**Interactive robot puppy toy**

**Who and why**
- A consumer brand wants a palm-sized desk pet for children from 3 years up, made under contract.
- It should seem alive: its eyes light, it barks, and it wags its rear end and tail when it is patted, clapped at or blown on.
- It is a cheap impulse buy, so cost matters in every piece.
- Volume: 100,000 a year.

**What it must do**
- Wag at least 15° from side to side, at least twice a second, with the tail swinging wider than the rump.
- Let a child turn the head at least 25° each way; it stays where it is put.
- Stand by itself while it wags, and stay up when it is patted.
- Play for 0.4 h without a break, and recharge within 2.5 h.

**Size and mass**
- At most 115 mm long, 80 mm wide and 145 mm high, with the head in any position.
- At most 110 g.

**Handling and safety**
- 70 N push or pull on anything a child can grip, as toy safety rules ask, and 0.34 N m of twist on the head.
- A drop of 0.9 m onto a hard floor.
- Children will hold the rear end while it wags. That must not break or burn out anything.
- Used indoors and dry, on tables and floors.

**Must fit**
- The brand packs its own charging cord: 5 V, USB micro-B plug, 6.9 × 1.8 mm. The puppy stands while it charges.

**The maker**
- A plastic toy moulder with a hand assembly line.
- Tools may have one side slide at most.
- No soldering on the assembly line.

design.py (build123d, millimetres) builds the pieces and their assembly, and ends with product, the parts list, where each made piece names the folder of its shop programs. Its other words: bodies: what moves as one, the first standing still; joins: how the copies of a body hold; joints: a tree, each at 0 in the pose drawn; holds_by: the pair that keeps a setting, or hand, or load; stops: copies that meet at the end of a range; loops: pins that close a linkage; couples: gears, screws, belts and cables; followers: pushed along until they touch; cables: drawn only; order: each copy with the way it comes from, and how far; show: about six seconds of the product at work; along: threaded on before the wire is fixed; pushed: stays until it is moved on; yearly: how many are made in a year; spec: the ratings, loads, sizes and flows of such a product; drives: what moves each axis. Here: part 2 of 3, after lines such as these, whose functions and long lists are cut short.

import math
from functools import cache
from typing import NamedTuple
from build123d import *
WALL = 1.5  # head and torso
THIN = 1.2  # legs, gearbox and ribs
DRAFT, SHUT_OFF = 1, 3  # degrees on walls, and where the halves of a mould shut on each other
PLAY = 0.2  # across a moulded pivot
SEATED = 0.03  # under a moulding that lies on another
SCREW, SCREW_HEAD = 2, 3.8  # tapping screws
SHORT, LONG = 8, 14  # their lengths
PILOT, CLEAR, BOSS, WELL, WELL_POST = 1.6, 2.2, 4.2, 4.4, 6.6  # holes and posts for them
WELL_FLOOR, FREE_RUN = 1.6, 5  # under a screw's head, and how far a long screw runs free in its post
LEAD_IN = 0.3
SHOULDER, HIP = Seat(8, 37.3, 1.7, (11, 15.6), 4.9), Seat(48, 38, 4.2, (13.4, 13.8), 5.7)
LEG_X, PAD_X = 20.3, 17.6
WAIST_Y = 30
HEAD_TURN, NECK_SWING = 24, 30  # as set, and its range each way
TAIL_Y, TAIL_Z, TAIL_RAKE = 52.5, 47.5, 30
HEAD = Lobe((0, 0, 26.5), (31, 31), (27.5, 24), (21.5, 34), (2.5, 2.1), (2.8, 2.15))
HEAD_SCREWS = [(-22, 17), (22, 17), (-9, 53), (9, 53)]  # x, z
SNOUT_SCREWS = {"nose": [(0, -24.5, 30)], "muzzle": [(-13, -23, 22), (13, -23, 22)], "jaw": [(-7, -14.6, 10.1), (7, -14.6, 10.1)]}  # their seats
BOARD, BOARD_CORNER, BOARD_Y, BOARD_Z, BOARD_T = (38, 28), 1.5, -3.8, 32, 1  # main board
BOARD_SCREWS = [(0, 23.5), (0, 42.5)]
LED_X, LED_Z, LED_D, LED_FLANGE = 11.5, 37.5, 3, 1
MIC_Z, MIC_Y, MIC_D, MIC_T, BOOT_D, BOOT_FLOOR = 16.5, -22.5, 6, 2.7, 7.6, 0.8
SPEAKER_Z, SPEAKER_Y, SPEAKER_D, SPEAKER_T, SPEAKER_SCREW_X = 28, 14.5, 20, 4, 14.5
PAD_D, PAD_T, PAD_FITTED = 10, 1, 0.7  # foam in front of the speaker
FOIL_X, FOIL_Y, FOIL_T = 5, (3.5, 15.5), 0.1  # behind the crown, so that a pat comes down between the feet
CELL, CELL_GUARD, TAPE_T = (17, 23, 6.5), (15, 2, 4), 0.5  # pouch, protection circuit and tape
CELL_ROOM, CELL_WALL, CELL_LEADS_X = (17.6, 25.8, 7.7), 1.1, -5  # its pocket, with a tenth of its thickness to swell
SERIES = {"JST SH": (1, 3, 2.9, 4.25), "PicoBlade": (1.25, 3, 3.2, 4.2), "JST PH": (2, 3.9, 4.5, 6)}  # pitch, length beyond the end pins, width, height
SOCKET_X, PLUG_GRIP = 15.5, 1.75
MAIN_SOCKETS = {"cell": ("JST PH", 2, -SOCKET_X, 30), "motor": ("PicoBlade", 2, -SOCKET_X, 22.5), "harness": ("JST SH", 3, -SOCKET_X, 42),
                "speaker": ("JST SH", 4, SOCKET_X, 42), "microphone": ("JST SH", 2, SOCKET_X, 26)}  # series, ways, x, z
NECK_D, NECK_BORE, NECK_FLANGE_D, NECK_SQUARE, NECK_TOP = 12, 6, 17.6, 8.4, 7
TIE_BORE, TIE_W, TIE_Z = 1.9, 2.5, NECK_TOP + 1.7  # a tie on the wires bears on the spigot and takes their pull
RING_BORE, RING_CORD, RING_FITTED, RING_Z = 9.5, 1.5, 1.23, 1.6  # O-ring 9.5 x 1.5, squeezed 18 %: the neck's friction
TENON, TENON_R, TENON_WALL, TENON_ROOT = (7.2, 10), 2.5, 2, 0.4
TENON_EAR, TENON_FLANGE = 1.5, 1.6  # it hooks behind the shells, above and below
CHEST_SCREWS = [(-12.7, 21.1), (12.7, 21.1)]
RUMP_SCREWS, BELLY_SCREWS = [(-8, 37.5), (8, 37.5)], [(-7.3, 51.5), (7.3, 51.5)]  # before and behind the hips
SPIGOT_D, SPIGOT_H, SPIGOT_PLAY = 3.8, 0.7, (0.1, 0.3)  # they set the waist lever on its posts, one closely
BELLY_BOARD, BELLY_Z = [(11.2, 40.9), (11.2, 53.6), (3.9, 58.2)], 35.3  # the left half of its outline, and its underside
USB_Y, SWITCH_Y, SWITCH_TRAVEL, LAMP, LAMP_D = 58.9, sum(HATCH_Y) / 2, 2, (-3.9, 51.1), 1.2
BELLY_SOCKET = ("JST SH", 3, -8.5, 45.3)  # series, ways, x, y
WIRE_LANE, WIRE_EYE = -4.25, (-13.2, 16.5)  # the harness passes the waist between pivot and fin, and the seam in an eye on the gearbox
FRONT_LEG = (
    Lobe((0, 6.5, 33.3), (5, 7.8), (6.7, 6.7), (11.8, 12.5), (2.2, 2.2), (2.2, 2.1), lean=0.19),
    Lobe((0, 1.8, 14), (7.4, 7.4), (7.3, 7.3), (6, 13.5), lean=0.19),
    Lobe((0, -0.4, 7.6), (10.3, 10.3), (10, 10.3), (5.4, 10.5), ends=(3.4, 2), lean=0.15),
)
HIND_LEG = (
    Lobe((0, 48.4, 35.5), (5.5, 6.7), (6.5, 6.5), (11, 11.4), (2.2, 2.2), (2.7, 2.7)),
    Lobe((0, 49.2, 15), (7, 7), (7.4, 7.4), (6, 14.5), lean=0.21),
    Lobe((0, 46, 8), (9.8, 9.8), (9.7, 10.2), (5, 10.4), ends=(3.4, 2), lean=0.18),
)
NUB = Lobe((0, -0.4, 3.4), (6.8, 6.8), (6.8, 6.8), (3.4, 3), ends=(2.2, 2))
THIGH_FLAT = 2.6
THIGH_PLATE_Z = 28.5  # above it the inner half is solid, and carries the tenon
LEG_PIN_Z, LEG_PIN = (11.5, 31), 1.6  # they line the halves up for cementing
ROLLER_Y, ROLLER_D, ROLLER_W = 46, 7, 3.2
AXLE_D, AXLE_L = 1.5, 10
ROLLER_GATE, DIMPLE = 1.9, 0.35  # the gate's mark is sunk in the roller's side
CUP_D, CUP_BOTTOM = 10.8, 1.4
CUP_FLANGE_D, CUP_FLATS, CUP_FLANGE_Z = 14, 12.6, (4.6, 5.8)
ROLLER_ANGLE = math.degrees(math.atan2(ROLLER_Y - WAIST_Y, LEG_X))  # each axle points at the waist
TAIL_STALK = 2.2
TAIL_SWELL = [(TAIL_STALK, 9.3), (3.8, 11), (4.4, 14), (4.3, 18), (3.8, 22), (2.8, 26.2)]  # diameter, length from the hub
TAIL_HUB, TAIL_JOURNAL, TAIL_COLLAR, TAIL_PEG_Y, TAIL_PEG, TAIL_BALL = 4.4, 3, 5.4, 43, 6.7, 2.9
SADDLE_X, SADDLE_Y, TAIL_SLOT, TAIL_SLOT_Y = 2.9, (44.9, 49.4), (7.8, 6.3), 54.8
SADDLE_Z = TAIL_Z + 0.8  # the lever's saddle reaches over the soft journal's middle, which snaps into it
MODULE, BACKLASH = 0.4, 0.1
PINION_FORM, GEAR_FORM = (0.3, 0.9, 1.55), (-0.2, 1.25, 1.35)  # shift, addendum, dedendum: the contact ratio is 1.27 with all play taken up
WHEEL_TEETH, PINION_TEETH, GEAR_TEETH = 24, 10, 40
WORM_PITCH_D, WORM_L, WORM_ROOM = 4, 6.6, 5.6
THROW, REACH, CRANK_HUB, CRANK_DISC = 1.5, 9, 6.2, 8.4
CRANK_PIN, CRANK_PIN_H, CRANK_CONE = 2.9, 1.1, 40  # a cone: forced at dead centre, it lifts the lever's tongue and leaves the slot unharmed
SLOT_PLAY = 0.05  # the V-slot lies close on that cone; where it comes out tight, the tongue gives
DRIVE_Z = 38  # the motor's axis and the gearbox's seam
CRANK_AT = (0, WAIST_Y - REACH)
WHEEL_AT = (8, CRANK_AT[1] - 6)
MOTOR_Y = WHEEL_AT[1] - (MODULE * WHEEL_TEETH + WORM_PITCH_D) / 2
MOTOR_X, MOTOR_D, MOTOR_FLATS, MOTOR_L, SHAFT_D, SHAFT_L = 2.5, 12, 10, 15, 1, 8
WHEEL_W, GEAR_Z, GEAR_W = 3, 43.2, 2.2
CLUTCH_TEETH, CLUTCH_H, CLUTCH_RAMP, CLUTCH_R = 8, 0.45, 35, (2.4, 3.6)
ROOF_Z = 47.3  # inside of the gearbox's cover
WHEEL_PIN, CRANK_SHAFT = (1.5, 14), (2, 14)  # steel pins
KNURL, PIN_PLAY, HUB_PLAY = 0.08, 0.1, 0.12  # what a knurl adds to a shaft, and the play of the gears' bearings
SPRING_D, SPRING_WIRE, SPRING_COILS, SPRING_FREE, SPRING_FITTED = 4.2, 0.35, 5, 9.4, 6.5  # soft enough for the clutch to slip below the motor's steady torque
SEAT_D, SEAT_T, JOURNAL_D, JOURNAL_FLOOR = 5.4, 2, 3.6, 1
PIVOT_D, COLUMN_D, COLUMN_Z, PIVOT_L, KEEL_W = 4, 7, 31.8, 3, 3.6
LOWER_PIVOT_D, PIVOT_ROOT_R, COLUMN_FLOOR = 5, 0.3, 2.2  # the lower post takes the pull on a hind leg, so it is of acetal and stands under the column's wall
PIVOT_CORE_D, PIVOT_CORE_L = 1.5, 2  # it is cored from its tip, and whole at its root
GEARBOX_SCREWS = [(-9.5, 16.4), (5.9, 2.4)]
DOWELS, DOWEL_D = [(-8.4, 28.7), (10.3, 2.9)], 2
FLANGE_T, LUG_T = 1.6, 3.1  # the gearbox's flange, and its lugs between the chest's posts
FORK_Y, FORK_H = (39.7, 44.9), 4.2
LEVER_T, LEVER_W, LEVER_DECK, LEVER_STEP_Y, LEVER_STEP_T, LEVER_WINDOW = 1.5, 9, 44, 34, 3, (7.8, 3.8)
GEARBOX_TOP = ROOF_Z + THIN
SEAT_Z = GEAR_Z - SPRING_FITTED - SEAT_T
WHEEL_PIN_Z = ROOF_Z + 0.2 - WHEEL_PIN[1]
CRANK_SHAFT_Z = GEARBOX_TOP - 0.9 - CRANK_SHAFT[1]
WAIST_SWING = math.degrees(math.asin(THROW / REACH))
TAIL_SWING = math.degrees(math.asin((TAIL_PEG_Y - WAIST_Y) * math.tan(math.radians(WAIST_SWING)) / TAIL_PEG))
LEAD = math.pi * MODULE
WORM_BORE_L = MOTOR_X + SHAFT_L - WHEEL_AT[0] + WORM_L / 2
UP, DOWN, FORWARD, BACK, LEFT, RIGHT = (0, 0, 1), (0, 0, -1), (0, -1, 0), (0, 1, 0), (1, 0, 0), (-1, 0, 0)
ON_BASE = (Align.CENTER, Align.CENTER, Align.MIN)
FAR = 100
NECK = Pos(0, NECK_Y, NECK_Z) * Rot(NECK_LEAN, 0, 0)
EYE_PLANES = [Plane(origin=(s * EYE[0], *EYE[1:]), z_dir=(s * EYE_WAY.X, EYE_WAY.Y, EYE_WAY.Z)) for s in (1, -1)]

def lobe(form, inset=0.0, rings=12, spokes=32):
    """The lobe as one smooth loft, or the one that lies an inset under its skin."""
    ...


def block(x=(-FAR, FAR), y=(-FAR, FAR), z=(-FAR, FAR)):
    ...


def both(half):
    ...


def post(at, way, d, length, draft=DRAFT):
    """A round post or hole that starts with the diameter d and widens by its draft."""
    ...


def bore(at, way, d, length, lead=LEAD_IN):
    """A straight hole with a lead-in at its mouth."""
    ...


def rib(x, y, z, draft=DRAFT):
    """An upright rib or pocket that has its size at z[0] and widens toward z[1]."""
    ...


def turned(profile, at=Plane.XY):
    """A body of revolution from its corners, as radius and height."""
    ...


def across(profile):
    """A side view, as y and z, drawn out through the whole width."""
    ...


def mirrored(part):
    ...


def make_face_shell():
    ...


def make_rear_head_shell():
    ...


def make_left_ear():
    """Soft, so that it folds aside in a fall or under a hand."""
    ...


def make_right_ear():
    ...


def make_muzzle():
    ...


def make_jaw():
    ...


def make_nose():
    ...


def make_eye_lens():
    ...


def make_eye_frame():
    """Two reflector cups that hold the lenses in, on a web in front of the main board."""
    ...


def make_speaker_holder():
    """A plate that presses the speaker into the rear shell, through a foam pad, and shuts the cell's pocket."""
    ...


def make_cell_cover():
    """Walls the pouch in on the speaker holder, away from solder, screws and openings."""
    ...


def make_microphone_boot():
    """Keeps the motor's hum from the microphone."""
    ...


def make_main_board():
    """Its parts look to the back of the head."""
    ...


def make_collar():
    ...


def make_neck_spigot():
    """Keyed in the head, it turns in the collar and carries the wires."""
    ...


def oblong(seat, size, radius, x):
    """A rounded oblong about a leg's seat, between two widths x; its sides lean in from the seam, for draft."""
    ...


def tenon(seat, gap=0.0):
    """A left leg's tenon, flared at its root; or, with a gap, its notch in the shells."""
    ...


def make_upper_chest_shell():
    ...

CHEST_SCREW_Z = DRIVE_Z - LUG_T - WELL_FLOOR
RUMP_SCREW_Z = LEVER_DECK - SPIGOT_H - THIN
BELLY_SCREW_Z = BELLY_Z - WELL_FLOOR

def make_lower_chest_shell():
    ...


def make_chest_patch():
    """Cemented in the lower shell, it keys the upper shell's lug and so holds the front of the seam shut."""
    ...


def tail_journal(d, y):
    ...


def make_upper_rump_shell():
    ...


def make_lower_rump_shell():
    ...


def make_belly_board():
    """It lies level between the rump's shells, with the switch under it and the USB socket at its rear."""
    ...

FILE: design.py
@cache
def make_tail():
    """Soft, so that it bends aside when it is knocked or held."""
    with BuildPart() as stalk:
        with BuildSketch(Plane.XZ):
            with BuildLine():
                swell = Spline(*[(d / 2, s) for d, s in TAIL_SWELL])
                tip = (0, TAIL_SWELL[-1][1] + TAIL_SWELL[-1][0] * 0.43)
                TangentArc(swell @ 1, tip, tangent=swell % 1)
                Polyline(tip, (0, 0), (TAIL_STALK / 2, 0), (TAIL_STALK / 2, TAIL_SWELL[0][1]))
            make_face()
        revolve(axis=Axis.Z)
    peg = TAIL_PEG_Y - TAIL_Y
    with BuildPart() as tail:
        add(Rot(-TAIL_RAKE, 0, 0) * Rot(0, 0, 45) * stalk.part)
        Sphere(TAIL_HUB / 2, rotation=(90, 0, 45))  # hub, journal and the peg that the gearbox's fork rocks
        add(post((0, 0, 0), FORWARD, TAIL_JOURNAL, -peg, 0))
        add(post((0, peg + 1.6, 0), FORWARD, TAIL_COLLAR, 3, 0))
        add(post((0, peg, 0), DOWN, 1.6, TAIL_PEG, 0))
        with Locations((0, peg, -TAIL_PEG)):
            Sphere(TAIL_BALL / 2)
    return tail.part


# ================================================================ legs
def leg_skin(lobes, inset=0.0):
    """Thigh, shin and paw; the thigh is flat toward the body."""
    with BuildPart() as skin:
        add(lobe(lobes[0], inset))
        add(block(x=(-FAR, inset - THIGH_FLAT)), mode=Mode.SUBTRACT)
        add([lobe(form, inset) for form in lobes[1:]])
        if lobes is FRONT_LEG:
            add(lobe(NUB, inset))
    return skin.part


def on_leg(lobes, z):
    """The point on a leg's middle line at the height z."""
    form = min(lobes, key=lambda f: abs(f.at[2] - z))
    return (0, round(form.at[1] + form.lean * (z - form.at[2]), 1), z)


def cup_pocket(side):
    """The groove in a hind paw for the flange of the roller cup."""
    low, high = CUP_FLANGE_Z
    return Pos(0, ROLLER_Y, (low + high) / 2) * Rot(0, 90 * side, 0) * rib(both((high - low) / 2 + 0.02), both(CUP_FLANGE_D), (CUP_FLATS / 2 + 0.05, -0.5), 0.6) & post((0, ROLLER_Y, 0), UP, CUP_FLANGE_D + 1.1, 10, 0)


@cache
def leg_half(lobes, side):
    """The outer (1) or inner (-1) half of a left leg. They are cemented all round their seam."""
    pins, seat = [on_leg(lobes, z) for z in LEG_PIN_Z], SHOULDER if lobes is FRONT_LEG else HIP
    with BuildPart() as room:
        add(leg_skin(lobes, THIN))
        if side > 0:
            add([post(pin, LEFT, LEG_PIN + 2.2, 12, 0.6).cut(post(pin, LEFT, LEG_PIN + 0.15, 12, -0.6)) for pin in pins], mode=Mode.SUBTRACT)
        else:
            add([post(pin, RIGHT, LEG_PIN, 12, 0.6) for pin in pins], mode=Mode.SUBTRACT)
            add(block(z=(THIGH_PLATE_Z, FAR)), mode=Mode.SUBTRACT)
        if lobes is HIND_LEG:
            add(Pos(0, ROLLER_Y, 0) * turned([(1, 0), (12, 0), (12, CUP_FLANGE_Z[1] + 1.5), (1, CUP_FLANGE_Z[1] + 1.1)]), mode=Mode.SUBTRACT)
    with BuildPart() as half:
        add(leg_skin(lobes))
        split(bisect_by=Plane.YZ, keep=Keep.TOP if side > 0 else Keep.BOTTOM)
        add(room.part, mode=Mode.SUBTRACT)
        if lobes is HIND_LEG:
            add([cup_pocket(side), post((0, ROLLER_Y, 0), UP, CUP_D + PLAY, CUP_FLANGE_Z[1] + 2, 0)], mode=Mode.SUBTRACT)
        if side < 0:
            add([turned([(0, 0), (LEG_PIN / 2, 0), (LEG_PIN / 2, 2.1), (LEG_PIN / 2 - 0.2, 2.5), (0, 2.5)], Plane(origin=pin, z_dir=LEFT)) for pin in pins])
            hook = PAD_X - seat.depth - 0.1 - LEG_X  # the tenon, its flange and its core
            add([tenon(seat).moved(Pos(-LEG_X, 0, 0)), oblong(seat, (TENON[0], TENON[1] + 2 * TENON_EAR), TENON_R, (hook - TENON_FLANGE, hook))])
            with BuildSketch(Plane.YZ):
                with Locations((seat.y, seat.z)):
                    SlotOverall(TENON[1] - 2 * TENON_WALL, TENON[0] - 2 * TENON_WALL, rotation=90)
            extrude(amount=hook, taper=DRAFT, mode=Mode.SUBTRACT)
    return half.part


def make_left_front_leg_outer():
    return leg_half(FRONT_LEG, 1)


def make_left_front_leg_inner():
    return leg_half(FRONT_LEG, -1)


def make_right_front_leg_outer():
    return mirrored(leg_half(FRONT_LEG, 1))


def make_right_front_leg_inner():
    return mirrored(leg_half(FRONT_LEG, -1))


def make_left_hind_leg_outer():
    return leg_half(HIND_LEG, 1)


def make_left_hind_leg_inner():
    return leg_half(HIND_LEG, -1)


def make_right_hind_leg_outer():
    return mirrored(leg_half(HIND_LEG, 1))


def make_right_hind_leg_inner():
    return mirrored(leg_half(HIND_LEG, -1))


@cache
def make_roller_cup():
    """The nub under a hind paw, which carries the roller. Two pairs of flats key it in the left or the right paw."""
    low, high = CUP_FLANGE_Z
    with BuildPart() as cup:
        with BuildSketch(Plane.XZ):
            with BuildLine():
                TangentArc((2, CUP_BOTTOM), (CUP_D / 2, ROLLER_D / 2 - 0.7), tangent=(1, 0))
                Polyline((CUP_D / 2, ROLLER_D / 2 - 0.7), (CUP_D / 2, low), (0, low), (0, CUP_BOTTOM), (2, CUP_BOTTOM))
            make_face()
        revolve(axis=Axis.Z)
        with BuildSketch(Plane.XY.offset(low)):
            Circle(CUP_FLANGE_D / 2)
            for side in both(1):
                Rectangle(CUP_FLATS, 2 * CUP_FLANGE_D, rotation=side * ROLLER_ANGLE, mode=Mode.INTERSECT)
        extrude(amount=high - low)
        add(rib(both(ROLLER_W / 2 + 0.15), both(ROLLER_D / 2 + 0.3), (CUP_BOTTOM - 0.1, high + 0.1), 0.6), mode=Mode.SUBTRACT)
        add(post((-CUP_D, 0, ROLLER_D / 2), LEFT, AXLE_D - 0.02, 2 * CUP_D, 0), mode=Mode.SUBTRACT)  # the paw covers the axle's ends
    return cup.part


def make_roller():
    with BuildPart() as roller:
        Cylinder(ROLLER_D / 2, ROLLER_W)
        fillet(roller.edges().filter_by(GeomType.CIRCLE), 1.2)
        Hole((AXLE_D + PLAY) / 2)
        add(post((ROLLER_GATE, 0, ROLLER_W / 2 - DIMPLE), UP, 1, 1, 30), mode=Mode.SUBTRACT)
    return roller.part


# ================================================================ drive
def gear_outline(teeth, shift=0.0, addendum=1.1, dedendum=1.25):
    """Involute teeth of 20 degrees, the first on +x. They are long, to stay in mesh over the play of moulded bearings."""
    pitch, pressure = MODULE * teeth / 2, math.radians(20)
    base, tip, root = pitch * math.cos(pressure), pitch + MODULE * (addendum + shift), pitch - MODULE * (dedendum - shift)
    involute = lambda a: math.tan(a) - a
    half = lambda r: (LEAD / 2 + 2 * shift * MODULE * math.tan(pressure) - BACKLASH / 2) / (2 * pitch) + involute(pressure) - involute(math.acos(min(base / r, 1)))
    at = lambda r, a: Vector(r * math.cos(a), r * math.sin(a))
    radii, edges = (root, base, (base + tip) / 2, tip), []
    for k in range(teeth):
        turn = math.tau * k / teeth
        rising, falling = ([at(r, turn + side * half(r)) for r in radii] for side in both(1))
        edges += [Edge.make_line(*rising[:2]), Edge.make_three_point_arc(*rising[1:]), Edge.make_line(rising[3], falling[3]), Edge.make_three_point_arc(*falling[:0:-1]),
                  Edge.make_line(*falling[1::-1]), Edge.make_line(falling[0], at(root, turn + math.tau / teeth - half(root)))]
    return Wire(edges)


@cache
def make_worm():
    """Right-handed, single start, pressed on the knurl of the motor's shaft until that meets the end of its bore."""
    r, flank = WORM_PITCH_D / 2, math.tan(math.radians(20))
    width = lambda radius: LEAD / 4 + BACKLASH / 2 + (radius - r) * flank
    root, over = r - 1.35 * MODULE, r + MODULE + 0.1
    section = Face(Wire.make_polygon([(root, 0, -width(root)), (over, 0, -width(over)), (over, 0, width(over)), (root, 0, width(root))]))
    groove = Solid.sweep(section, Wire([Edge.make_helix(LEAD, LEAD, r)]), is_frenet=True)
    with BuildPart() as worm:
        Cylinder(r + MODULE, WORM_L, rotation=(0, 0, 45))
        for k in range(-4, 4):
            add(groove.moved(Pos(0, 0, k * LEAD)), mode=Mode.SUBTRACT)
        add(bore((0, 0, -WORM_L / 2), UP, SHAFT_D - 0.01, WORM_BORE_L, 0.2), mode=Mode.SUBTRACT)
    return worm.part


@cache
def make_worm_wheel():
    """The wheel and its pinion, in one. The worm's lead angle is under 6 degrees, so it runs in straight teeth."""
    neck = GEAR_Z - 0.8 - DRIVE_Z
    with BuildPart() as wheel:
        with BuildSketch():
            add(Face(gear_outline(WHEEL_TEETH)))
        extrude(amount=WHEEL_W / 2, both=True)
        add(post((0, 0, neck), DOWN, 5.1, neck))
        with BuildSketch(Plane.XY.offset(neck)):
            add(Face(gear_outline(PINION_TEETH, *PINION_FORM)))
        extrude(amount=ROOF_Z - 1.4 - DRIVE_Z - neck)
        add(bore((0, 0, -WHEEL_W / 2), UP, WHEEL_PIN[0] + PIN_PLAY, WHEEL_PIN[1]), mode=Mode.SUBTRACT)
    return wheel.part


def clutch_teeth(radii=CLUTCH_R, height=CLUTCH_H):
    """A ring of face teeth that stand on z = 0 and widen with the radius; longer and higher, they are the pockets."""
    slope, middle = math.tan(math.radians(CLUTCH_RAMP)), sum(CLUTCH_R) / 2
    half = lambda r, z: (0.15 + (CLUTCH_H - z) / slope) * r / middle
    tooth = Solid.make_loft([Wire.make_polygon([(r, side * half(r, z), z) for side in (1, -1) for z in (-0.05, height)[::side]]) for r in radii], ruled=True)
    return [Rot(0, 0, 360 * (k + 0.5) / CLUTCH_TEETH) * tooth for k in range(CLUTCH_TEETH)]


@cache
def make_crank_gear():
    """Free on the crank's shaft; the spring presses its face teeth into the crank."""
    with BuildPart() as gear:
        with BuildSketch():
            add(Face(gear_outline(GEAR_TEETH, *GEAR_FORM)))
        extrude(amount=GEAR_W)
        with Locations((0, 0, GEAR_W)):
            add(clutch_teeth())
        add(bore((0, 0, GEAR_W), DOWN, CRANK_SHAFT[0] + PIN_PLAY, GEAR_W, 0.2), mode=Mode.SUBTRACT)
    return gear.part


def clutch_pockets():
    """They are open to the rim, so that no tooth can wedge by its end."""
    return clutch_teeth((CLUTCH_R[0] - 0.3, CRANK_DISC / 2 + 0.1), CLUTCH_H + 0.05)


def pin_width(z):
    """The diameter of the crank's pin, z above its foot."""
    return CRANK_PIN - 2 * z * math.tan(math.radians(CRANK_CONE))


@cache
def make_crank():
    disc, hub = ROOF_Z - 0.2 - GEAR_Z - GEAR_W, GEARBOX_TOP - GEAR_Z - GEAR_W
    with BuildPart() as crank:
        Cylinder(CRANK_DISC / 2, disc, align=ON_BASE)
        Cylinder(CRANK_HUB / 2, hub, align=ON_BASE)
        chamfer(crank.edges().sort_by(Axis.Z)[-1], 0.12)
        with Locations((THROW, 0, hub)):
            Cone(CRANK_PIN / 2, pin_width(CRANK_PIN_H) / 2, CRANK_PIN_H, align=ON_BASE)
        add(clutch_pockets(), mode=Mode.SUBTRACT)
        add(bore((0, 0, 0), UP, CRANK_SHAFT[0] - 0.01, hub - 0.9, 0.2), mode=Mode.SUBTRACT)
    return crank.part


def make_clutch_ring():
    """The spring's seat and the crank's lower journal. The shaft meets the end of its bore and of the crank's, which sets the spring."""
    end, top = CRANK_SHAFT_Z - SEAT_Z, SEAT_T + 1
    with BuildPart() as ring:
        Cylinder(SEAT_D / 2, SEAT_T, align=ON_BASE)
        Cylinder(SPRING_D / 2 - SPRING_WIRE - 0.05, top, align=ON_BASE)
        add(post((0, 0, 0), DOWN, JOURNAL_D, JOURNAL_FLOOR - end, 0))
        chamfer(ring.edges().sort_by(Axis.Z)[0], 0.2)
        add(bore((0, 0, top), DOWN, CRANK_SHAFT[0] - 0.01, top - end, 0.2), mode=Mode.SUBTRACT)
    return ring.part


def make_clutch_spring():
    with BuildPart() as spring:
        Cylinder(SPRING_D / 2, SPRING_FITTED, align=ON_BASE)
        Hole(SPRING_D / 2 - SPRING_WIRE)
    return spring.part


def gearbox_form(side, grow):
    """The rooms of the cover (1) or the base (-1), each grown by a wall or by nothing, from the seam outward."""
    way = UP if side > 0 else DOWN
    drum = lambda at, d, depth: post((*at, DRIVE_Z + side * (depth + grow)), (0, 0, -side), d + 2 * grow, depth + grow + 1)
    tip = lambda teeth, shift: MODULE * (teeth + 2 + 2 * shift) + 0.8
    with BuildPart() as form:
        add(post((MOTOR_X - MOTOR_L - 0.1 - grow, MOTOR_Y, DRIVE_Z), LEFT, MOTOR_D + 0.1 + 2 * grow, MOTOR_L + 0.2 + 2 * grow, 0))
        flat = MOTOR_FLATS / 2 + grow
        add(rib((MOTOR_X - MOTOR_L - grow + 0.05, MOTOR_X + grow - 0.05), (MOTOR_Y - flat, MOTOR_Y + flat), (DRIVE_Z + side * 8, DRIVE_Z - side), 0.7), mode=Mode.INTERSECT)
        add(post((MOTOR_X - 1, MOTOR_Y, DRIVE_Z), LEFT, WORM_ROOM + 2 * grow, WHEEL_AT[0] + WORM_L / 2 + 1.5 - MOTOR_X + grow, 0))
        add(drum(WHEEL_AT, tip(WHEEL_TEETH, 0) + 0.3, LUG_T - THIN))
        if side > 0:
            add(drum(WHEEL_AT, tip(PINION_TEETH, PINION_FORM[0]), ROOF_Z - DRIVE_Z))
            r, edge = tip(GEAR_TEETH, GEAR_FORM[0]) / 2 + grow, 0.7 + grow * 0.6
            add(turned([(0, DRIVE_Z - 1), (r + 0.15, DRIVE_Z - 1), (r, ROOF_Z + grow - edge), (r - edge, ROOF_Z + grow), (0, ROOF_Z + grow)], Plane(origin=(*CRANK_AT, 0))))
            add(drum((0, WAIST_Y), COLUMN_D - 2 * THIN - 0.3, ROOF_Z - DRIVE_Z))
        else:
            add(drum(CRANK_AT, SEAT_D + 0.8, DRIVE_Z - SEAT_Z + 0.2))
            add(drum((0, WAIST_Y), COLUMN_D - 2 * THIN - 0.3, DRIVE_Z - COLUMN_Z - THIN))
    return form.part


def terminal_corner(side):
    return rib((-20, MOTOR_X - 10), (-5, MOTOR_Y + 3), (DRIVE_Z - side, DRIVE_Z + side * 10), SHUT_OFF)


def gearbox_half(side):
    """What cover and base share: walls, lugs, and the open corner at the motor's terminals."""
    way = UP if side > 0 else DOWN
    with BuildPart() as half:
        add(gearbox_form(side, THIN))
        with BuildSketch(Plane.XY.offset(DRIVE_Z)):
            with Locations(CRANK_AT):
                Circle(MODULE * (GEAR_TEETH + 2 + 2 * GEAR_FORM[0]) / 2 + 0.4 + THIN + 0.25)
            with Locations(*GEARBOX_SCREWS):
                Circle(BOSS / 2 + 0.4)
            with Locations(*DOWELS):
                Circle(DOWEL_D / 2 + THIN)
            for (x, y), size in zip(GEARBOX_SCREWS, ((4.6, 7), (8, 3.4))):  # webs that tie the ears in
                with Locations((x, y + 0.8)):
                    Rectangle(*size)
        extrude(amount=side * FLANGE_T)
        with BuildSketch(Plane.XY.offset(DRIVE_Z)):
            with Locations(*[(x - math.copysign(2, x), y) for x, y in CHEST_SCREWS]):
                SlotCenterToCenter(4, BOSS + 0.4)
        extrude(amount=side * LUG_T, taper=DRAFT)
        boss = LUG_T if side > 0 else SHORT - LUG_T + 0.2
        add([post((x, y, DRIVE_Z + side * boss), (0, 0, -side), BOSS, boss) for x, y in GEARBOX_SCREWS])
        if side < 0:
            (left, y), (right, _) = CHEST_SCREWS  # a beam and a keel carry the waist's pivot to the chest's screws
            add([rib((left, right), (y - 1.5, y + 1.5), (DRIVE_Z - LUG_T + 0.1, DRIVE_Z)), rib(both(KEEL_W / 2), (MOTOR_Y + MOTOR_FLATS / 2 + 0.5, WAIST_Y), (COLUMN_Z + 0.3, DRIVE_Z))])
        add(block(z=(DRIVE_Z, DRIVE_Z - side * FAR)), mode=Mode.SUBTRACT)
        add(gearbox_form(side, 0), mode=Mode.SUBTRACT)
        add(terminal_corner(side), mode=Mode.SUBTRACT)
        add([post((x, y, DRIVE_Z), way, CLEAR, LUG_T + 1, 0) for x, y in CHEST_SCREWS], mode=Mode.SUBTRACT)
    return half.part


@cache
def make_gearbox_base():
    thrust, journal = DRIVE_Z - WHEEL_W / 2 - 0.1, CRANK_SHAFT_Z - JOURNAL_FLOOR - 0.05
    with BuildPart() as base:
        add(gearbox_half(-1))
        add(post((*WHEEL_AT, WHEEL_PIN_Z - 1), UP, WHEEL_PIN[0] + 2.2, thrust - WHEEL_PIN_Z + 1))
        add(post((*CRANK_AT, journal - THIN), UP, JOURNAL_D + 2.3, 2.5))
        add(post((0, WAIST_Y, COLUMN_Z + COLUMN_FLOOR), DOWN, LOWER_PIVOT_D, COLUMN_FLOOR + PIVOT_L, 0))
        chamfer(base.edges().sort_by(Axis.Z)[0], 0.4)
        fillet(base.edges().filter_by(GeomType.CIRCLE).filter_by_position(Axis.Z, COLUMN_Z - 0.01, COLUMN_Z + 0.01).sort_by(SortBy.RADIUS)[0], PIVOT_ROOT_R)
        add(post((0, WAIST_Y, COLUMN_Z - PIVOT_L + PIVOT_CORE_L), DOWN, PIVOT_CORE_D, PIVOT_CORE_L), mode=Mode.SUBTRACT)
        add([post((*at, DRIVE_Z), UP, DOWEL_D, FLANGE_T, 0) for at in DOWELS])
        chamfer(base.edges().group_by(Axis.Z)[-1], LEAD_IN)
        with BuildSketch(Plane.XY.offset(DRIVE_Z)):  # the harness's eye
            with Locations(WIRE_EYE):
                Rectangle(3.4, 5)
                Circle(0.9, mode=Mode.SUBTRACT)
                Rectangle(2, 1, align=(Align.MAX, Align.CENTER), mode=Mode.SUBTRACT)
        extrude(amount=-FLANGE_T)
        add(bore((*WHEEL_AT, thrust), DOWN, WHEEL_PIN[0] - 0.02, thrust - WHEEL_PIN_Z, 0.2), mode=Mode.SUBTRACT)
        add(bore((*CRANK_AT, SEAT_Z - 0.2), DOWN, JOURNAL_D + PIN_PLAY, SEAT_Z - 0.2 - journal, 0.2), mode=Mode.SUBTRACT)
        add([post((x, y, DRIVE_Z), DOWN, PILOT, SHORT, 0) for x, y in GEARBOX_SCREWS], mode=Mode.SUBTRACT)
    return base.part

@cache
def make_gearbox_cover():
    slot = TAIL_BALL / 2 + 0.1
    with BuildPart() as cover:
        add(gearbox_half(1))
        add(post((*WHEEL_AT, ROOF_Z - 1.2), UP, WHEEL_PIN[0] + 2, 1.5))
        add(post((0, WAIST_Y, GEARBOX_TOP), UP, PIVOT_D, LEVER_T + 0.6, 0))
        chamfer(cover.edges().sort_by(Axis.Z)[-1], 0.4)
        add(rib(both(1), (WAIST_Y + COLUMN_D / 2 - 0.8, FORK_Y[0] + 0.5), (DRIVE_Z + FORK_H, DRIVE_Z)))  # the fork that rocks the tail
        add(rib(both(slot + THIN), FORK_Y, (DRIVE_Z + FORK_H, DRIVE_Z)))
        add(rib(both(slot - 0.03), (FORK_Y[0] + THIN, FORK_Y[1] + 1), (DRIVE_Z - 0.1, DRIVE_Z + FORK_H + 0.1), 0.6), mode=Mode.SUBTRACT)
        add(rib(both(slot - 0.05), (FORK_Y[0] + THIN + 0.05, FORK_Y[1] + 1), (DRIVE_Z + FORK_H - 0.6, DRIVE_Z + FORK_H + 0.1), 35), mode=Mode.SUBTRACT)  # its lead-in
        add(bore((*WHEEL_AT, ROOF_Z - 1.2), UP, WHEEL_PIN[0] + 0.05, 1.6, 0.4), mode=Mode.SUBTRACT)
        add(bore((*CRANK_AT, ROOF_Z), UP, CRANK_HUB + HUB_PLAY, 2), mode=Mode.SUBTRACT)
        with BuildSketch(Plane.XY.offset(DRIVE_Z)):  # a hole and a slot for the dowels
            with Locations(DOWELS[0]):
                Circle((DOWEL_D + PIN_PLAY) / 2)
            with Locations(DOWELS[1]):
                SlotCenterToCenter(0.3, DOWEL_D + PIN_PLAY, rotation=(Vector(DOWELS[1]) - DOWELS[0]).get_signed_angle(Vector(LEFT)))
        extrude(amount=FLANGE_T, mode=Mode.SUBTRACT)
        add([post((x, y, DRIVE_Z + LUG_T), UP, BOSS + 0.1, 10, SHUT_OFF) for x, y in GEARBOX_SCREWS], mode=Mode.SUBTRACT)
        add([post((x, y, DRIVE_Z), UP, CLEAR, LUG_T + 1, 0) for x, y in GEARBOX_SCREWS], mode=Mode.SUBTRACT)
    return cover.part


@cache
def make_waist_lever():
    """Clamped between the rump's shells: the crank's pin runs in the V-slot of its springy tongue, and its rear end carries the tail."""
    tongue = GEARBOX_TOP + 0.2
    with BuildPart() as lever:
        with BuildSketch(Plane.XY.offset(tongue)):
            with Locations((0, CRANK_AT[1] - 0.5)):
                Circle(LEVER_W / 2)
                Rectangle(LEVER_W, LEVER_STEP_Y + 1.5 - CRANK_AT[1], align=(Align.CENTER, Align.MIN))
            with Locations((0, WAIST_Y)):
                Circle((PIVOT_D + PLAY) / 2, mode=Mode.SUBTRACT)
        extrude(amount=LEVER_T)
        for z, width in ((0, CRANK_PIN), (CRANK_PIN_H + 0.1, pin_width(CRANK_PIN_H + 0.1)), (LEVER_T + 1, pin_width(CRANK_PIN_H + 0.1))):
            with BuildSketch(Plane.XY.offset(GEARBOX_TOP + z)):
                with Locations(CRANK_AT):
                    SlotCenterToCenter(2 * THROW + 0.6, width + SLOT_PLAY, rotation=90)
        loft(ruled=True, mode=Mode.SUBTRACT)
        add(across([(LEVER_STEP_Y + 0.1, LEVER_DECK), (LEVER_STEP_Y + LEVER_STEP_T + 0.1, LEVER_DECK), (LEVER_STEP_Y + LEVER_STEP_T, tongue + LEVER_T), (LEVER_STEP_Y, tongue + LEVER_T)]) & rib(both(LEVER_W / 2), (0, FAR), (tongue + LEVER_T, LEVER_DECK)))
        with BuildSketch(Plane.XY.offset(LEVER_DECK)):
            with Locations((0, RUMP_SCREWS[0][1])):
                SlotCenterToCenter(2 * RUMP_SCREWS[1][0], BOSS + 1)
            with Locations((0, LEVER_STEP_Y + 1)):
                Rectangle(LEVER_WINDOW[0] + 2 * WALL, SADDLE_Y[1] - LEVER_STEP_Y - 1, align=(Align.CENTER, Align.MIN))
            with Locations((0, TAIL_PEG_Y - 0.1)):
                RectangleRounded(*LEVER_WINDOW, 0.8, mode=Mode.SUBTRACT)
        extrude(amount=LEVER_T)
        add([post((x, y, LEVER_DECK), DOWN, SPIGOT_D, SPIGOT_H, 0) for x, y in RUMP_SCREWS])
        add([post((x, y, RUMP_SCREW_Z), UP, CLEAR, 5, 0) for x, y in RUMP_SCREWS], mode=Mode.SUBTRACT)
        add(rib(both(SADDLE_X), (SADDLE_Y[0], SADDLE_Y[1] - 0.1), (SADDLE_Z, LEVER_DECK + 1)))
        add(tail_journal(TAIL_JOURNAL + PLAY, (TAIL_PEG_Y, TAIL_Y)), mode=Mode.SUBTRACT)
    return lever.part


# ================================================================ bought parts
def make_screw(length):
    with BuildPart() as screw:
        add(turned([(0, -length), (0.2, -length), (SCREW / 2, 1.6 - length), (SCREW / 2, 0), (SCREW_HEAD / 2, 0), (SCREW_HEAD / 2, 0.9), (1.3, 1.6), (0, 1.6)]))
        with BuildSketch(Plane.XY.offset(0.7)):
            Rectangle(2, 0.5)
            Rectangle(0.5, 2)
        extrude(amount=1, mode=Mode.SUBTRACT)
    return screw.part


def make_pin(d, length):
    with BuildPart() as pin:
        Cylinder(d / 2, length, align=ON_BASE)
        chamfer(pin.edges().filter_by(GeomType.CIRCLE), d / 10)
    return pin.part


def knurl(d, z):
    """A straight knurl on a shaft of the diameter d."""
    corners = [Vector(d / 2 + (KNURL / 2 if k % 2 else -0.03), 0, z[0]).rotate(Axis.Z, 15 * k + 7) for k in range(24)]
    return Solid.extrude(Face(Wire.make_polygon(corners)), (0, 0, z[1] - z[0]))


def make_crank_shaft():
    """Knurled in the clutch ring and in the crank."""
    ring, crank = SEAT_Z - CRANK_SHAFT_Z, GEAR_Z + GEAR_W - CRANK_SHAFT_Z
    with BuildPart() as shaft:
        add(make_pin(*CRANK_SHAFT))
        add([knurl(CRANK_SHAFT[0], (ring + 0.5, ring + SEAT_T + 1)), knurl(CRANK_SHAFT[0], (crank, CRANK_SHAFT[1] - 0.3))])
    return shaft.part


def make_motor():
    """A flat-sided can of 10 x 12 x 15; its front face is at z = 0."""
    with BuildPart() as motor:
        with BuildSketch():
            Circle(MOTOR_D / 2)
            Rectangle(MOTOR_D, MOTOR_FLATS, mode=Mode.INTERSECT)
        extrude(amount=-MOTOR_L)
        with Locations((0, 0, -MOTOR_L / 2)):
            Cylinder(2, MOTOR_L + 1.6)
        with Locations((-4.3, 0, -MOTOR_L), (4.3, 0, -MOTOR_L)):
            Box(0.3, 1.5, 2)
        add(post((0, 0, -MOTOR_L + 1), UP, SHAFT_D + 0.05, MOTOR_L, 0), mode=Mode.SUBTRACT)
    return motor.part


def make_motor_shaft():
    with BuildPart() as shaft:
        add(post((0, 0, SHAFT_L), DOWN, SHAFT_D, SHAFT_L + MOTOR_L - 1.1, 0))
        add(knurl(SHAFT_D, (SHAFT_L - 4.5, SHAFT_L - 0.5)))
    return shaft.part


def make_o_ring():
    with BuildPart() as ring:
        Torus((NECK_D + PLAY - RING_FITTED) / 2, RING_CORD / 2)
    return ring.part


def make_tie():
    with BuildPart() as tie:
        with BuildSketch():
            Circle(TIE_BORE / 2 + 1)
            with Locations((0, -3)):
                RectangleRounded(4, 3.6, 0.5)
            Circle(TIE_BORE / 2, mode=Mode.SUBTRACT)
        extrude(amount=TIE_W)
    return tie.part


def make_led():
    with BuildPart() as led:
        Cylinder(LED_D / 2 + 0.4, LED_FLANGE, align=ON_BASE)
        Cylinder(LED_D / 2, 5.2, align=ON_BASE)
        fillet(led.edges().sort_by(Axis.Z)[-1], LED_D / 2 - 0.1)
    return led.part


def make_speaker():
    with BuildPart() as speaker:
        add(turned([(0, 0), (5.5, 0), (5.5, 1.2), (SPEAKER_D / 2, 2.4), (SPEAKER_D / 2, SPEAKER_T), (SPEAKER_D / 2 - 1.3, SPEAKER_T), (3.5, SPEAKER_T - 1.2), (0, SPEAKER_T - 0.5)]))
    return speaker.part


def make_speaker_pad():
    """Drawn as it sits, squeezed by 30 %."""
    with BuildPart() as pad:
        Cylinder(PAD_D / 2, PAD_FITTED, align=ON_BASE)
    return pad.part


def make_microphone():
    with BuildPart() as microphone:
        Cylinder(MIC_D / 2, MIC_T, align=ON_BASE)
    return microphone.part


def make_touch_foil():
    """Copper tape, rubbed down under the crown."""
    with BuildPart() as foil:
        add(block(both(FOIL_X), FOIL_Y, (45, 65)))
        add(lobe(HEAD, WALL + SEATED), mode=Mode.INTERSECT)
        add(lobe(HEAD, WALL + SEATED + FOIL_T), mode=Mode.SUBTRACT)
    return foil.part


def make_cell():
    """A pouch cell 651723, with its protection circuit at one end."""
    with BuildPart() as cell:
        with Locations((0, -CELL_GUARD[1] / 2)):
            Box(*CELL, align=ON_BASE)
        fillet(cell.edges().filter_by(Axis.Y), 1)
        with Locations((0, CELL[1] / 2)):
            Box(*CELL_GUARD, align=ON_BASE)
    return cell.part


def make_cell_tape():
    with BuildPart() as tape:
        Box(CELL[0] - 2, CELL[1], TAPE_T, align=ON_BASE)
    return tape.part


def make_usb_socket():
    """USB micro-B: it takes the 6.9 x 1.8 plug from -y."""
    with BuildPart() as socket:
        with BuildSketch(Plane.XZ):
            with Locations((0, 1.3)):
                RectangleRounded(7.5, 2.6, 0.5)
        extrude(amount=-5.6)
        add(block(both(3.48), (-1, 3.6), (0.35, 2.25)), mode=Mode.SUBTRACT)
        add(block(both(2.5), (0.8, 3.7), (1.4, 2)))
    return socket.part


def make_switch():
    """An upright slide switch SS-12D07."""
    with BuildPart() as body:
        Box(8.6, 4.4, 4.7, align=ON_BASE)
        add(block(both(1 + SWITCH_TRAVEL / 2), both(1.05), (3, 5)), mode=Mode.SUBTRACT)
    return body.part


def make_switch_knob():
    with BuildPart() as knob:
        add(block(both(1), both(1), (3.05, 4.7 + 7)))
    return knob.part


def make_socket(series, ways):
    """Upright, with a keyway in one side."""
    pitch, ends, width, height = SERIES[series]
    length = (ways - 1) * pitch + ends
    with BuildPart() as socket:
        Box(length, width, height, align=ON_BASE)
        add([block(both(length / 2 - 0.5), both(width / 2 - 0.45), (1, FAR)), block(both(0.45), (0, FAR), (2, FAR))], mode=Mode.SUBTRACT)
    return socket.part


def make_plug(series, ways):
    pitch, ends, width, height = SERIES[series]
    length = (ways - 1) * pitch + ends - 0.98
    with BuildPart() as plug:
        add([block(both(length / 2), both(width / 2 - 0.44), (1, height)), block(both(length / 2), both(width / 2 - 0.05), (height, height + PLUG_GRIP))])
        add(block(both(0.4), (0, width / 2 - 0.05), (2.2, height)))
    return plug.part


# ================================================================ places
def facing(at, way, x_dir=None):
    return Plane(origin=at, z_dir=way, x_dir=x_dir).location


def spot(place, point):
    return [round(v, 3) for v in (place * Pos(point)).position]


def heading(place, way):
    return [round(v, 5) for v in (place * Pos(way)).position - place.position]


CHEST_AT = Pos(0, 0, 0)
HEAD_AT = NECK * Rot(0, 0, HEAD_TURN)
RUMP_AT = Pos(0, WAIST_Y, 0) * Rot(0, 0, WAIST_SWING) * Pos(0, -WAIST_Y, 0)
TAIL_AT = RUMP_AT * Pos(0, TAIL_Y, TAIL_Z) * Rot(0, -TAIL_SWING, 0)
LEG_AT = {"Left front": Pos(LEG_X, 0, 0), "Right front": Pos(-LEG_X, 0, 0), "Left hind": RUMP_AT * Pos(LEG_X, 0, 0), "Right hind": RUMP_AT * Pos(-LEG_X, 0, 0)}
CUP_AT = [RUMP_AT * Pos(s * LEG_X, ROLLER_Y, 0) * Rot(0, 0, s * ROLLER_ANGLE) for s in (1, -1)]
BOARD_AT = HEAD_AT * facing((0, BOARD_Y, BOARD_Z), BACK, RIGHT)
BELLY_AT = RUMP_AT * Pos(0, 0, BELLY_Z)
SWITCH_AT = BELLY_AT * facing((0, SWITCH_Y, 0), DOWN, LEFT)
HOLDER_AT = HEAD_AT * facing((0, SPEAKER_Y - PAD_FITTED, SPEAKER_Z), FORWARD, LEFT)
POCKET_AT = HOLDER_AT * facing((0, 0, THIN + CELL_ROOM[2]), DOWN, RIGHT)
SOCKETS = {**MAIN_SOCKETS, "belly": BELLY_SOCKET}
SOCKET_AT = {**{name: BOARD_AT * Pos(-x, z - BOARD_Z, BOARD_T) * Rot(0, 0, math.copysign(90, x)) for name, (_, _, x, z) in MAIN_SOCKETS.items()},
             "belly": BELLY_AT * Pos(*BELLY_SOCKET[2:], BOARD_T) * Rot(0, 0, 90)}
MOTOR_AT = facing((MOTOR_X, MOTOR_Y, DRIVE_Z), LEFT, UP)
CRANK_ON = Pos(*CRANK_AT, 0) * Rot(0, 0, WAIST_SWING)

# The teeth as they stand in mesh: a pinion tooth in the gear's gap, the worm's groove round a tooth of the wheel.
TO_CRANK = math.degrees(math.atan2(CRANK_AT[1] - WHEEL_AT[1], CRANK_AT[0] - WHEEL_AT[0]))
GAP_OFF = math.remainder(WAIST_SWING + 180 / GEAR_TEETH - TO_CRANK + 180, 360 / GEAR_TEETH)
WHEEL_TURN = TO_CRANK - GAP_OFF * GEAR_TEETH / PINION_TEETH
WORM_TURN = -WHEEL_TEETH * math.remainder(WHEEL_TURN + 90, 360 / WHEEL_TEETH)

if __name__ == "__main__":
    short, long = make_screw(SHORT), make_screw(LONG)
    lens, led, cup, roller, axle = make_eye_lens(), make_led(), make_roller_cup(), make_roller(), make_pin(AXLE_D, AXLE_L)
    assembly = Compound(children=[
        CHEST_AT * make_lower_chest_shell(),  # Lower chest shell-1
        CHEST_AT * make_upper_chest_shell(),  # Upper chest shell-1
        CHEST_AT * make_chest_patch(),  # Chest patch-1
        *[facing((x, y, CHEST_SCREW_Z), DOWN) * long for x, y in CHEST_SCREWS],  # Chest screw
        LEG_AT["Left front"] * make_left_front_leg_outer(),  # Left front leg outer-1
        LEG_AT["Left front"] * make_left_front_leg_inner(),  # Left front leg inner-1
        LEG_AT["Right front"] * make_right_front_leg_outer(),  # Right front leg outer-1
        LEG_AT["Right front"] * make_right_front_leg_inner(),  # Right front leg inner-1
        LEG_AT["Left hind"] * make_left_hind_leg_outer(),  # Left hind leg outer-1
        LEG_AT["Left hind"] * make_left_hind_leg_inner(),  # Left hind leg inner-1
        LEG_AT["Right hind"] * make_right_hind_leg_outer(),  # Right hind leg outer-1
        LEG_AT["Right hind"] * make_right_hind_leg_inner(),  # Right hind leg inner-1
        *[place * cup for place in CUP_AT],  # Roller cup
        *[place * facing((-AXLE_L / 2, 0, ROLLER_D / 2), LEFT) * axle for place in CUP_AT],  # Roller axle
        *[place * facing((0, 0, ROLLER_D / 2), LEFT) * roller for place in CUP_AT],  # Roller
        CHEST_AT * make_gearbox_base(),  # Gearbox base-1
        CHEST_AT * make_gearbox_cover(),  # Gearbox cover-1
        *[Pos(x, y, DRIVE_Z + LUG_T) * short for x, y in GEARBOX_SCREWS],  # Gearbox screw
        MOTOR_AT * make_motor(),  # Motor-1
        MOTOR_AT * make_motor_shaft(),  # Motor shaft-1
        facing((WHEEL_AT[0], MOTOR_Y, DRIVE_Z), LEFT, BACK) * Rot(0, 0, WORM_TURN) * make_worm(),  # Worm-1
        Pos(*WHEEL_AT, WHEEL_PIN_Z) * make_pin(*WHEEL_PIN),  # Wheel pin-1
        Pos(*WHEEL_AT, DRIVE_Z) * Rot(0, 0, WHEEL_TURN) * make_worm_wheel(),  # Worm wheel-1
        CRANK_ON * Pos(0, 0, CRANK_SHAFT_Z) * make_crank_shaft(),  # Crank shaft-1
        CRANK_ON * Pos(0, 0, SEAT_Z) * make_clutch_ring(),  # Clutch ring-1
        CRANK_ON * Pos(0, 0, SEAT_Z + SEAT_T) * make_clutch_spring(),  # Clutch spring-1
        CRANK_ON * Pos(0, 0, GEAR_Z) * make_crank_gear(),  # Crank gear-1
        CRANK_ON * Pos(0, 0, GEAR_Z + GEAR_W) * make_crank(),  # Crank-1
        RUMP_AT * make_lower_rump_shell(),  # Lower rump shell-1
        RUMP_AT * make_upper_rump_shell(),  # Upper rump shell-1
        RUMP_AT * make_waist_lever(),  # Waist lever-1
        *[RUMP_AT * facing((x, y, z), DOWN) * short for screws, z in ((RUMP_SCREWS, RUMP_SCREW_Z), (BELLY_SCREWS, BELLY_SCREW_Z)) for x, y in screws],  # Rump screw
        TAIL_AT * make_tail(),  # Tail-1
        BELLY_AT * make_belly_board(),  # Belly board-1
        BELLY_AT * Pos(0, USB_Y, BOARD_T) * Rot(0, 0, 180) * make_usb_socket(),  # USB socket-1
        SWITCH_AT * make_switch(),  # Power switch-1
        SWITCH_AT * Pos(-SWITCH_TRAVEL / 2, 0, 0) * make_switch_knob(),  # Switch knob-1
        NECK * make_collar(),  # Collar-1
        HEAD_AT * make_neck_spigot(),  # Neck spigot-1
        HEAD_AT * Pos(0, 0, RING_Z) * make_o_ring(),  # Friction ring-1
        HEAD_AT * Pos(0, 0, TIE_Z) * make_tie(),  # Harness tie-1
        HEAD_AT * make_face_shell(),  # Face shell-1
        HEAD_AT * make_rear_head_shell(),  # Rear head shell-1
        *[HEAD_AT * facing((x, WELL_FLOOR + 1, z), BACK) * long for x, z in HEAD_SCREWS],  # Head screw
        HEAD_AT * make_left_ear(),  # Left ear-1
        HEAD_AT * make_right_ear(),  # Right ear-1
        HEAD_AT * make_muzzle(),  # Muzzle-1
        HEAD_AT * make_jaw(),  # Jaw-1
        HEAD_AT * make_nose(),  # Nose-1
        *[HEAD_AT * facing(seat, BACK) * short for seats in SNOUT_SCREWS.values() for seat in seats],  # Snout screw
        *[HEAD_AT * plane.location * lens for plane in EYE_PLANES],  # Eye lens
        HEAD_AT * make_eye_frame(),  # Eye frame-1
        BOARD_AT * make_main_board(),  # Main board-1
        *[HEAD_AT * facing((x, BOARD_Y, LED_Z), FORWARD) * led for x in both(LED_X)],  # Eye LED
        *[HEAD_AT * facing((x, BOARD_Y + BOARD_T, z), BACK) * long for x, z in BOARD_SCREWS],  # Board screw
        HEAD_AT * facing((0, MIC_Y, MIC_Z), BACK) * make_microphone_boot(),  # Microphone boot-1
        HEAD_AT * facing((0, MIC_Y + BOOT_FLOOR, MIC_Z), BACK) * make_microphone(),  # Microphone-1
        HEAD_AT * make_touch_foil(),  # Touch foil-1
        HEAD_AT * facing((0, SPEAKER_Y, SPEAKER_Z), BACK) * make_speaker(),  # Speaker-1
        HEAD_AT * facing((0, SPEAKER_Y, SPEAKER_Z), FORWARD) * make_speaker_pad(),  # Speaker pad-1
        HOLDER_AT * make_speaker_holder(),  # Speaker holder-1
        HOLDER_AT * Pos(0, 0, THIN) * make_cell_cover(),  # Cell cover-1
        POCKET_AT * make_cell_tape(),  # Cell tape-1
        POCKET_AT * Pos(0, 0, TAPE_T) * make_cell(),  # Lithium cell-1
        *[HOLDER_AT * Pos(x, 0, THIN + WALL) * short for x in both(SPEAKER_SCREW_X)],  # Speaker screw
        SOCKET_AT["cell"] * make_socket(*SOCKETS["cell"][:2]),  # Cell socket-1
        SOCKET_AT["cell"] * make_plug(*SOCKETS["cell"][:2]),  # Cell plug-1
        SOCKET_AT["motor"] * make_socket(*SOCKETS["motor"][:2]),  # Motor socket-1
        SOCKET_AT["motor"] * make_plug(*SOCKETS["motor"][:2]),  # Motor plug-1
        SOCKET_AT["harness"] * make_socket(*SOCKETS["harness"][:2]),  # Harness socket-1
        SOCKET_AT["harness"] * make_plug(*SOCKETS["harness"][:2]),  # Harness plug-1
        SOCKET_AT["speaker"] * make_socket(*SOCKETS["speaker"][:2]),  # Speaker socket-1
        SOCKET_AT["speaker"] * make_plug(*SOCKETS["speaker"][:2]),  # Speaker plug-1
        SOCKET_AT["microphone"] * make_socket(*SOCKETS["microphone"][:2]),  # Microphone socket-1
        SOCKET_AT["microphone"] * make_plug(*SOCKETS["microphone"][:2]),  # Microphone plug-1
        SOCKET_AT["belly"] * make_socket(*SOCKETS["belly"][:2]),  # Belly socket-1
        SOCKET_AT["belly"] * make_plug(*SOCKETS["belly"][:2]),  # Belly plug-1
    ])


# ================================================================ the product
GREY, PALE, WHITE, PINK = "#8f8a8b plastic", "#cdc7c6 plastic", "#e6e5ec plastic", "#e765b0 plastic"
RATIO = WHEEL_TEETH * GEAR_TEETH // PINION_TEETH
MOTOR_RPM = 14000  # as it swings the rump
ROLL = round(math.hypot(LEG_X, ROLLER_Y - WAIST_Y) * 2 * WAIST_SWING / (ROLLER_D / 2))  # degrees that a roller turns in one swing
HAND, TWIST = 70, 0.34  # N and N m: a child's push or pull, and twist, as the toy standards take them
SWING_OUT = 180 - 2 * WAIST_SWING  # degrees of crank to the other end of the swing


def made(name, material, finish):
    return {name: {"folder": name.lower().replace(" ", "_"), "material": material, "finish": finish}}


def copies(name, count):
    return [f"{name}-{k + 1}" for k in range(count)]


def leg(name):
    return [f"{name} leg outer-1", f"{name} leg inner-1"]


def put(names, place, way, travel):
    return {"put": [names] if isinstance(names, str) else names, "from": heading(place, way), "travel": travel}


def put_along(name, place, *moves):
    return {"put": [name], "path": [heading(place, move) for move in moves]}


def leg_group(name):
    outer, inner = leg(name)
    inward, k = RIGHT if name.startswith("Left") else LEFT, 1 + name.startswith("Right")
    wheel = [{"group": f"{name} roller", "steps": [{"put": [f"Roller cup-{k}"]}, put(f"Roller-{k}", CHEST_AT, UP, 10), put(f"Roller axle-{k}", CUP_AT[k - 1], LEFT, 14)]}, put(f"@{name} roller", LEG_AT[name], inward, 15)]
    return {"group": f"{name} leg", "steps": [{"put": [outer]}, *wheel * name.endswith("hind"), put(inner, LEG_AT[name], inward, 15)]}


def lay_leg(name):
    return put_along(f"@{name} leg", LEG_AT[name], (0, 0, TENON_EAR + 0.1), (20 if name.startswith("Left") else -20, 0, 0))


def wire(colour, *points):
    """30 AWG. Each point: the body, where that body stands, a point on it and the way that the wire runs there."""
    return {"d": 0.6, "finish": f"{colour} plastic", "through": [[body, spot(place, at), heading(place, way)] for body, place, at, way in points]}


def at_plug(name, k, way=DOWN):
    """Where a wire meets pin k of a plug, counted from 0."""
    series, ways = SOCKETS[name][:2]
    pitch, _, _, height = SERIES[series]
    return ("rump" if name == "belly" else "head", SOCKET_AT[name], ((k - (ways - 1) / 2) * pitch, 0, height + PLUG_GRIP), way)


def in_head(at, way):
    return ("head", HEAD_AT, at, way)


def through_neck(k):
    """The way of one of the five wires from beside the gearbox through the spigot and the tie."""
    dx, dy = 0.55 * math.cos(k * math.tau / 5), 0.55 * math.sin(k * math.tau / 5)
    return [("chest", CHEST_AT, (-5.5, 9.8 + dy, 49 - dx), LEFT), ("chest", NECK, (dx, dy, -3), UP), in_head((dx, dy, TIE_Z + TIE_W), UP), in_head((-7 + dx / 2, 1.2 + dy, 15.5 + dx), (-1, 0.2, 0.3))]


def harness_wire(colour, k):
    """From the belly board round the rump's post, past the pivot, up through the gearbox's eye and on to the main board."""
    step, (eye_x, eye_y) = (k - 1) * 0.65, WIRE_EYE
    return wire(colour, at_plug("belly", k, UP), ("rump", RUMP_AT, (-11.3, 41.5 - step, 45), (-0.5, -1, -0.4)), ("rump", RUMP_AT, (-12.5, 37.5, 39 + step), (0, -1, -1)),
                ("rump", RUMP_AT, (-8, 33.4, 34.6 + step), (1, 0, -0.1)), ("rump", RUMP_AT, (WIRE_LANE, WAIST_Y, 33.8 + step), FORWARD), ("chest", CHEST_AT, (-5.8 + step, 21, 31), (-0.5, -1, -0.2)),
                ("chest", CHEST_AT, (-10.5, eye_y + step - 0.3, 31.4), (-1, 0, 0.3)), ("chest", CHEST_AT, (eye_x + 0.3 - 0.6 * (k == 1), eye_y + step / 1.6, DRIVE_Z - 1), UP),
                ("chest", CHEST_AT, (-12.6, 14.6 + step, 44.3), (0.4, -0.6, 1)), *through_neck(k), in_head((-11.4 + step, 2, 28), UP), in_head((-12.3 + step, 6.3, 39.5 - step), (-0.5, 0.4, 1)), at_plug("harness", k))


def motor_wire(colour, k):
    end = MOTOR_X - MOTOR_L - 1
    climb = [((end + 0.3, MOTOR_Y - 0.75, DRIVE_Z - 4.3), (0, -1, 0.3)), ((end + 0.4, MOTOR_Y - 3.4, DRIVE_Z), UP), ((end + 0.6, MOTOR_Y - 2.2, DRIVE_Z + 6.2), (0.4, 0.8, 1))]
    start = climb if k else [((end + 0.3, MOTOR_Y, DRIVE_Z + 4.45), (0.1, 0.2, 1))]
    return wire(colour, *[("chest", CHEST_AT, *point) for point in start], *through_neck(3 + k), in_head((-13.5, 6 + 0.7 * k, 19.5), (-0.5, 0.2, 1)), at_plug("motor", k))


def cell_wire(colour, k):
    """The cell's and the speaker's leads have slack, to lay the rear shell aside."""
    step = (k - 0.5) * 0.9
    return wire(colour, ("head", POCKET_AT, (-CELL_LEADS_X + step, (CELL[1] + CELL_GUARD[1]) / 2, TAPE_T + CELL_GUARD[2] - 0.6), BACK), in_head((-9, 9 + step, 46), RIGHT),
                in_head((-19, 10 + step, 40), (-0.3, 0, -1)), in_head((-17, 8.2, 33 + step), (0.5, -0.3, -1)), at_plug("cell", k))


def speaker_wire(colour, k):
    step = (k - 0.5) * 0.9
    return wire(colour, in_head((7.5 + step / 2, SPEAKER_Y + 1.6, SPEAKER_Z - 4.5 + step), (1, -0.5, -0.3)), in_head((14, 12, 21 + step), (1, -1, 0)), in_head((21 + step, 7, 30), UP),
                in_head((18.5, 7, 39.5 + step), (-1, -0.2, 0.6)), at_plug("speaker", 2 + k))


def microphone_wire(colour, k):
    step = (k - 0.5) * 0.9
    return wire(colour, in_head((2 * step, MIC_Y + BOOT_FLOOR + MIC_T, MIC_Z), BACK), in_head((7 + step, -3.3, 16.5), (0.5, 1, 0)), in_head((14 + step, 6, 22), (0.4, 0.2, 1)), at_plug("microphone", k))


product = {
    "name": "Interactive robot puppy toy",
    "yearly": 100000,
    "pieces": {
        **{k: v for name in ("Face shell", "Rear head shell", "Upper chest shell", "Lower chest shell", "Upper rump shell", "Lower rump shell") for k, v in made(name, "ABS", GREY).items()},
        **{k: v for name in LEG_AT for half in ("outer", "inner") for k, v in made(f"{name} leg {half}", "ABS", PALE).items()},
        **made("Left ear", "TPE", PALE), **made("Right ear", "TPE", PALE), **made("Roller cup", "ABS", PALE), **made("Tail", "TPU", PALE),
        **made("Muzzle", "ABS", WHITE), **made("Jaw", "ABS", WHITE), **made("Nose", "ABS", "black plastic"),
        **made("Collar", "ABS", PINK), **made("Chest patch", "ABS", PINK),
        **made("Eye lens", "PC", "#17a0cc plastic"),  # clear, and printed with a blue iris that the lamp shines through
        **made("Eye frame", "ABS", "white plastic"), **made("Speaker holder", "ABS", "white plastic"), **made("Cell cover", "ABS", "white plastic"), **made("Microphone boot", "silicone", "black rubber"),
        **made("Gearbox base", "acetal (POM)", "white plastic"), **made("Gearbox cover", "ABS", "white plastic"), **made("Worm wheel", "PA6", "#e8dfc0 plastic"),
        **made("Worm", "acetal (POM)", "white plastic"), **made("Crank gear", "acetal (POM)", "white plastic"), **made("Crank", "PA6", "#e8dfc0 plastic"),
        **made("Clutch ring", "PA6", "#e8dfc0 plastic"), **made("Waist lever", "acetal (POM)", "white plastic"), **made("Neck spigot", "acetal (POM)", "white plastic"),
        **made("Roller", "acetal (POM)", "black plastic"), **made("Clutch spring", "stainless steel 304", "stainless steel"),
        **made("Main board", "FR4", "green plastic"), **made("Belly board", "FR4", "green plastic"),
        **{name: {"bought": f"TAPPING {SCREW}x{SHORT}"} for name in ("Gearbox screw", "Snout screw", "Speaker screw", "Rump screw")},
        **{name: {"bought": f"TAPPING {SCREW}x{LONG}"} for name in ("Chest screw", "Head screw", "Board screw")},
        "Roller axle": {"bought": f"ISO2338 {AXLE_D}x{AXLE_L}"},
        "Wheel pin": {"bought": "ISO2338 {}x{}".format(*WHEEL_PIN)},
        "Crank shaft": {"bought": "knurled steel axle {} x {}".format(*CRANK_SHAFT), "material": "steel", "finish": "steel", "grams": 0.35},
        "Friction ring": {"bought": f"ORING {RING_BORE}x{RING_CORD}", "material": "rubber NBR", "finish": "black rubber"},
        "Motor": {"bought": "brushed DC motor 10 x 12 x 15, 3.7 V, 14000 rpm, knurled shaft, with 100 nF suppression capacitor and leads", "material": "steel", "finish": "zinc steel", "grams": 5.5},
        "Motor shaft": {"bought": "brushed DC motor 10 x 12 x 15, 3.7 V, 14000 rpm, knurled shaft, with 100 nF suppression capacitor and leads", "material": "steel", "finish": "steel", "grams": 0.14},
        "Lithium cell": {"bought": "high-rate lithium polymer battery 651723, 3.7 V 0.15 Ah, 15 C, with protection circuit, PTC thermistor and leads", "material": "aluminium", "finish": "aluminium", "grams": 4.6},
        "Cell tape": {"bought": f"double-sided foam tape {TAPE_T} mm", "material": "foam", "finish": "white foam", "grams": 0.02},
        "USB socket": {"bought": "USB micro-B socket, 5 V 1 A", "material": "steel", "finish": "stainless steel", "grams": 0.25},
        "Power switch": {"bought": "slide switch SS-12D07, 7 mm knob, SPDT, 30 V 0.5 A", "material": "steel", "finish": "zinc steel", "grams": 0.4},
        "Switch knob": {"bought": "slide switch SS-12D07, 7 mm knob, SPDT, 30 V 0.5 A", "material": "PA6", "finish": "black plastic", "grams": 0.05},
        "Eye LED": {"bought": "white LED 3 mm, 3 V 20 mA", "material": "PC", "finish": "white plastic", "grams": 0.12},
        "Speaker": {"bought": "film speaker 20 mm, 8 ohm 0.5 W, with leads", "material": "steel", "finish": "black plastic", "grams": 2.4},
        "Speaker pad": {"bought": f"self-adhesive foam pad {PAD_D} x {PAD_T}", "material": "foam", "finish": "black foam", "grams": 0.01},
        "Microphone": {"bought": "electret microphone 6 x 2.7, 2 V 0.5 mA, with leads", "material": "aluminium", "finish": "aluminium", "grams": 0.2},
        "Harness tie": {"bought": "cable tie 2.5 mm", "material": "PA6", "finish": "white plastic", "grams": 0.06},
        "Touch foil": {"bought": "self-adhesive copper foil tape 10 mm, with a lead", "material": "copper", "finish": "copper", "grams": 0.1},
        **{f"{name.capitalize()} {part}": {"bought": f"{series} {ways}-way {kind}, {2 if series == 'JST PH' else 1} A", "material": "PA6", "finish": "#efe9d8 plastic", "grams": 0.12 if series == "JST PH" else 0.06}
           for name, (series, ways, _, _) in SOCKETS.items() for part, kind in (("socket", "header"), ("plug", "crimp housing"))},
    },
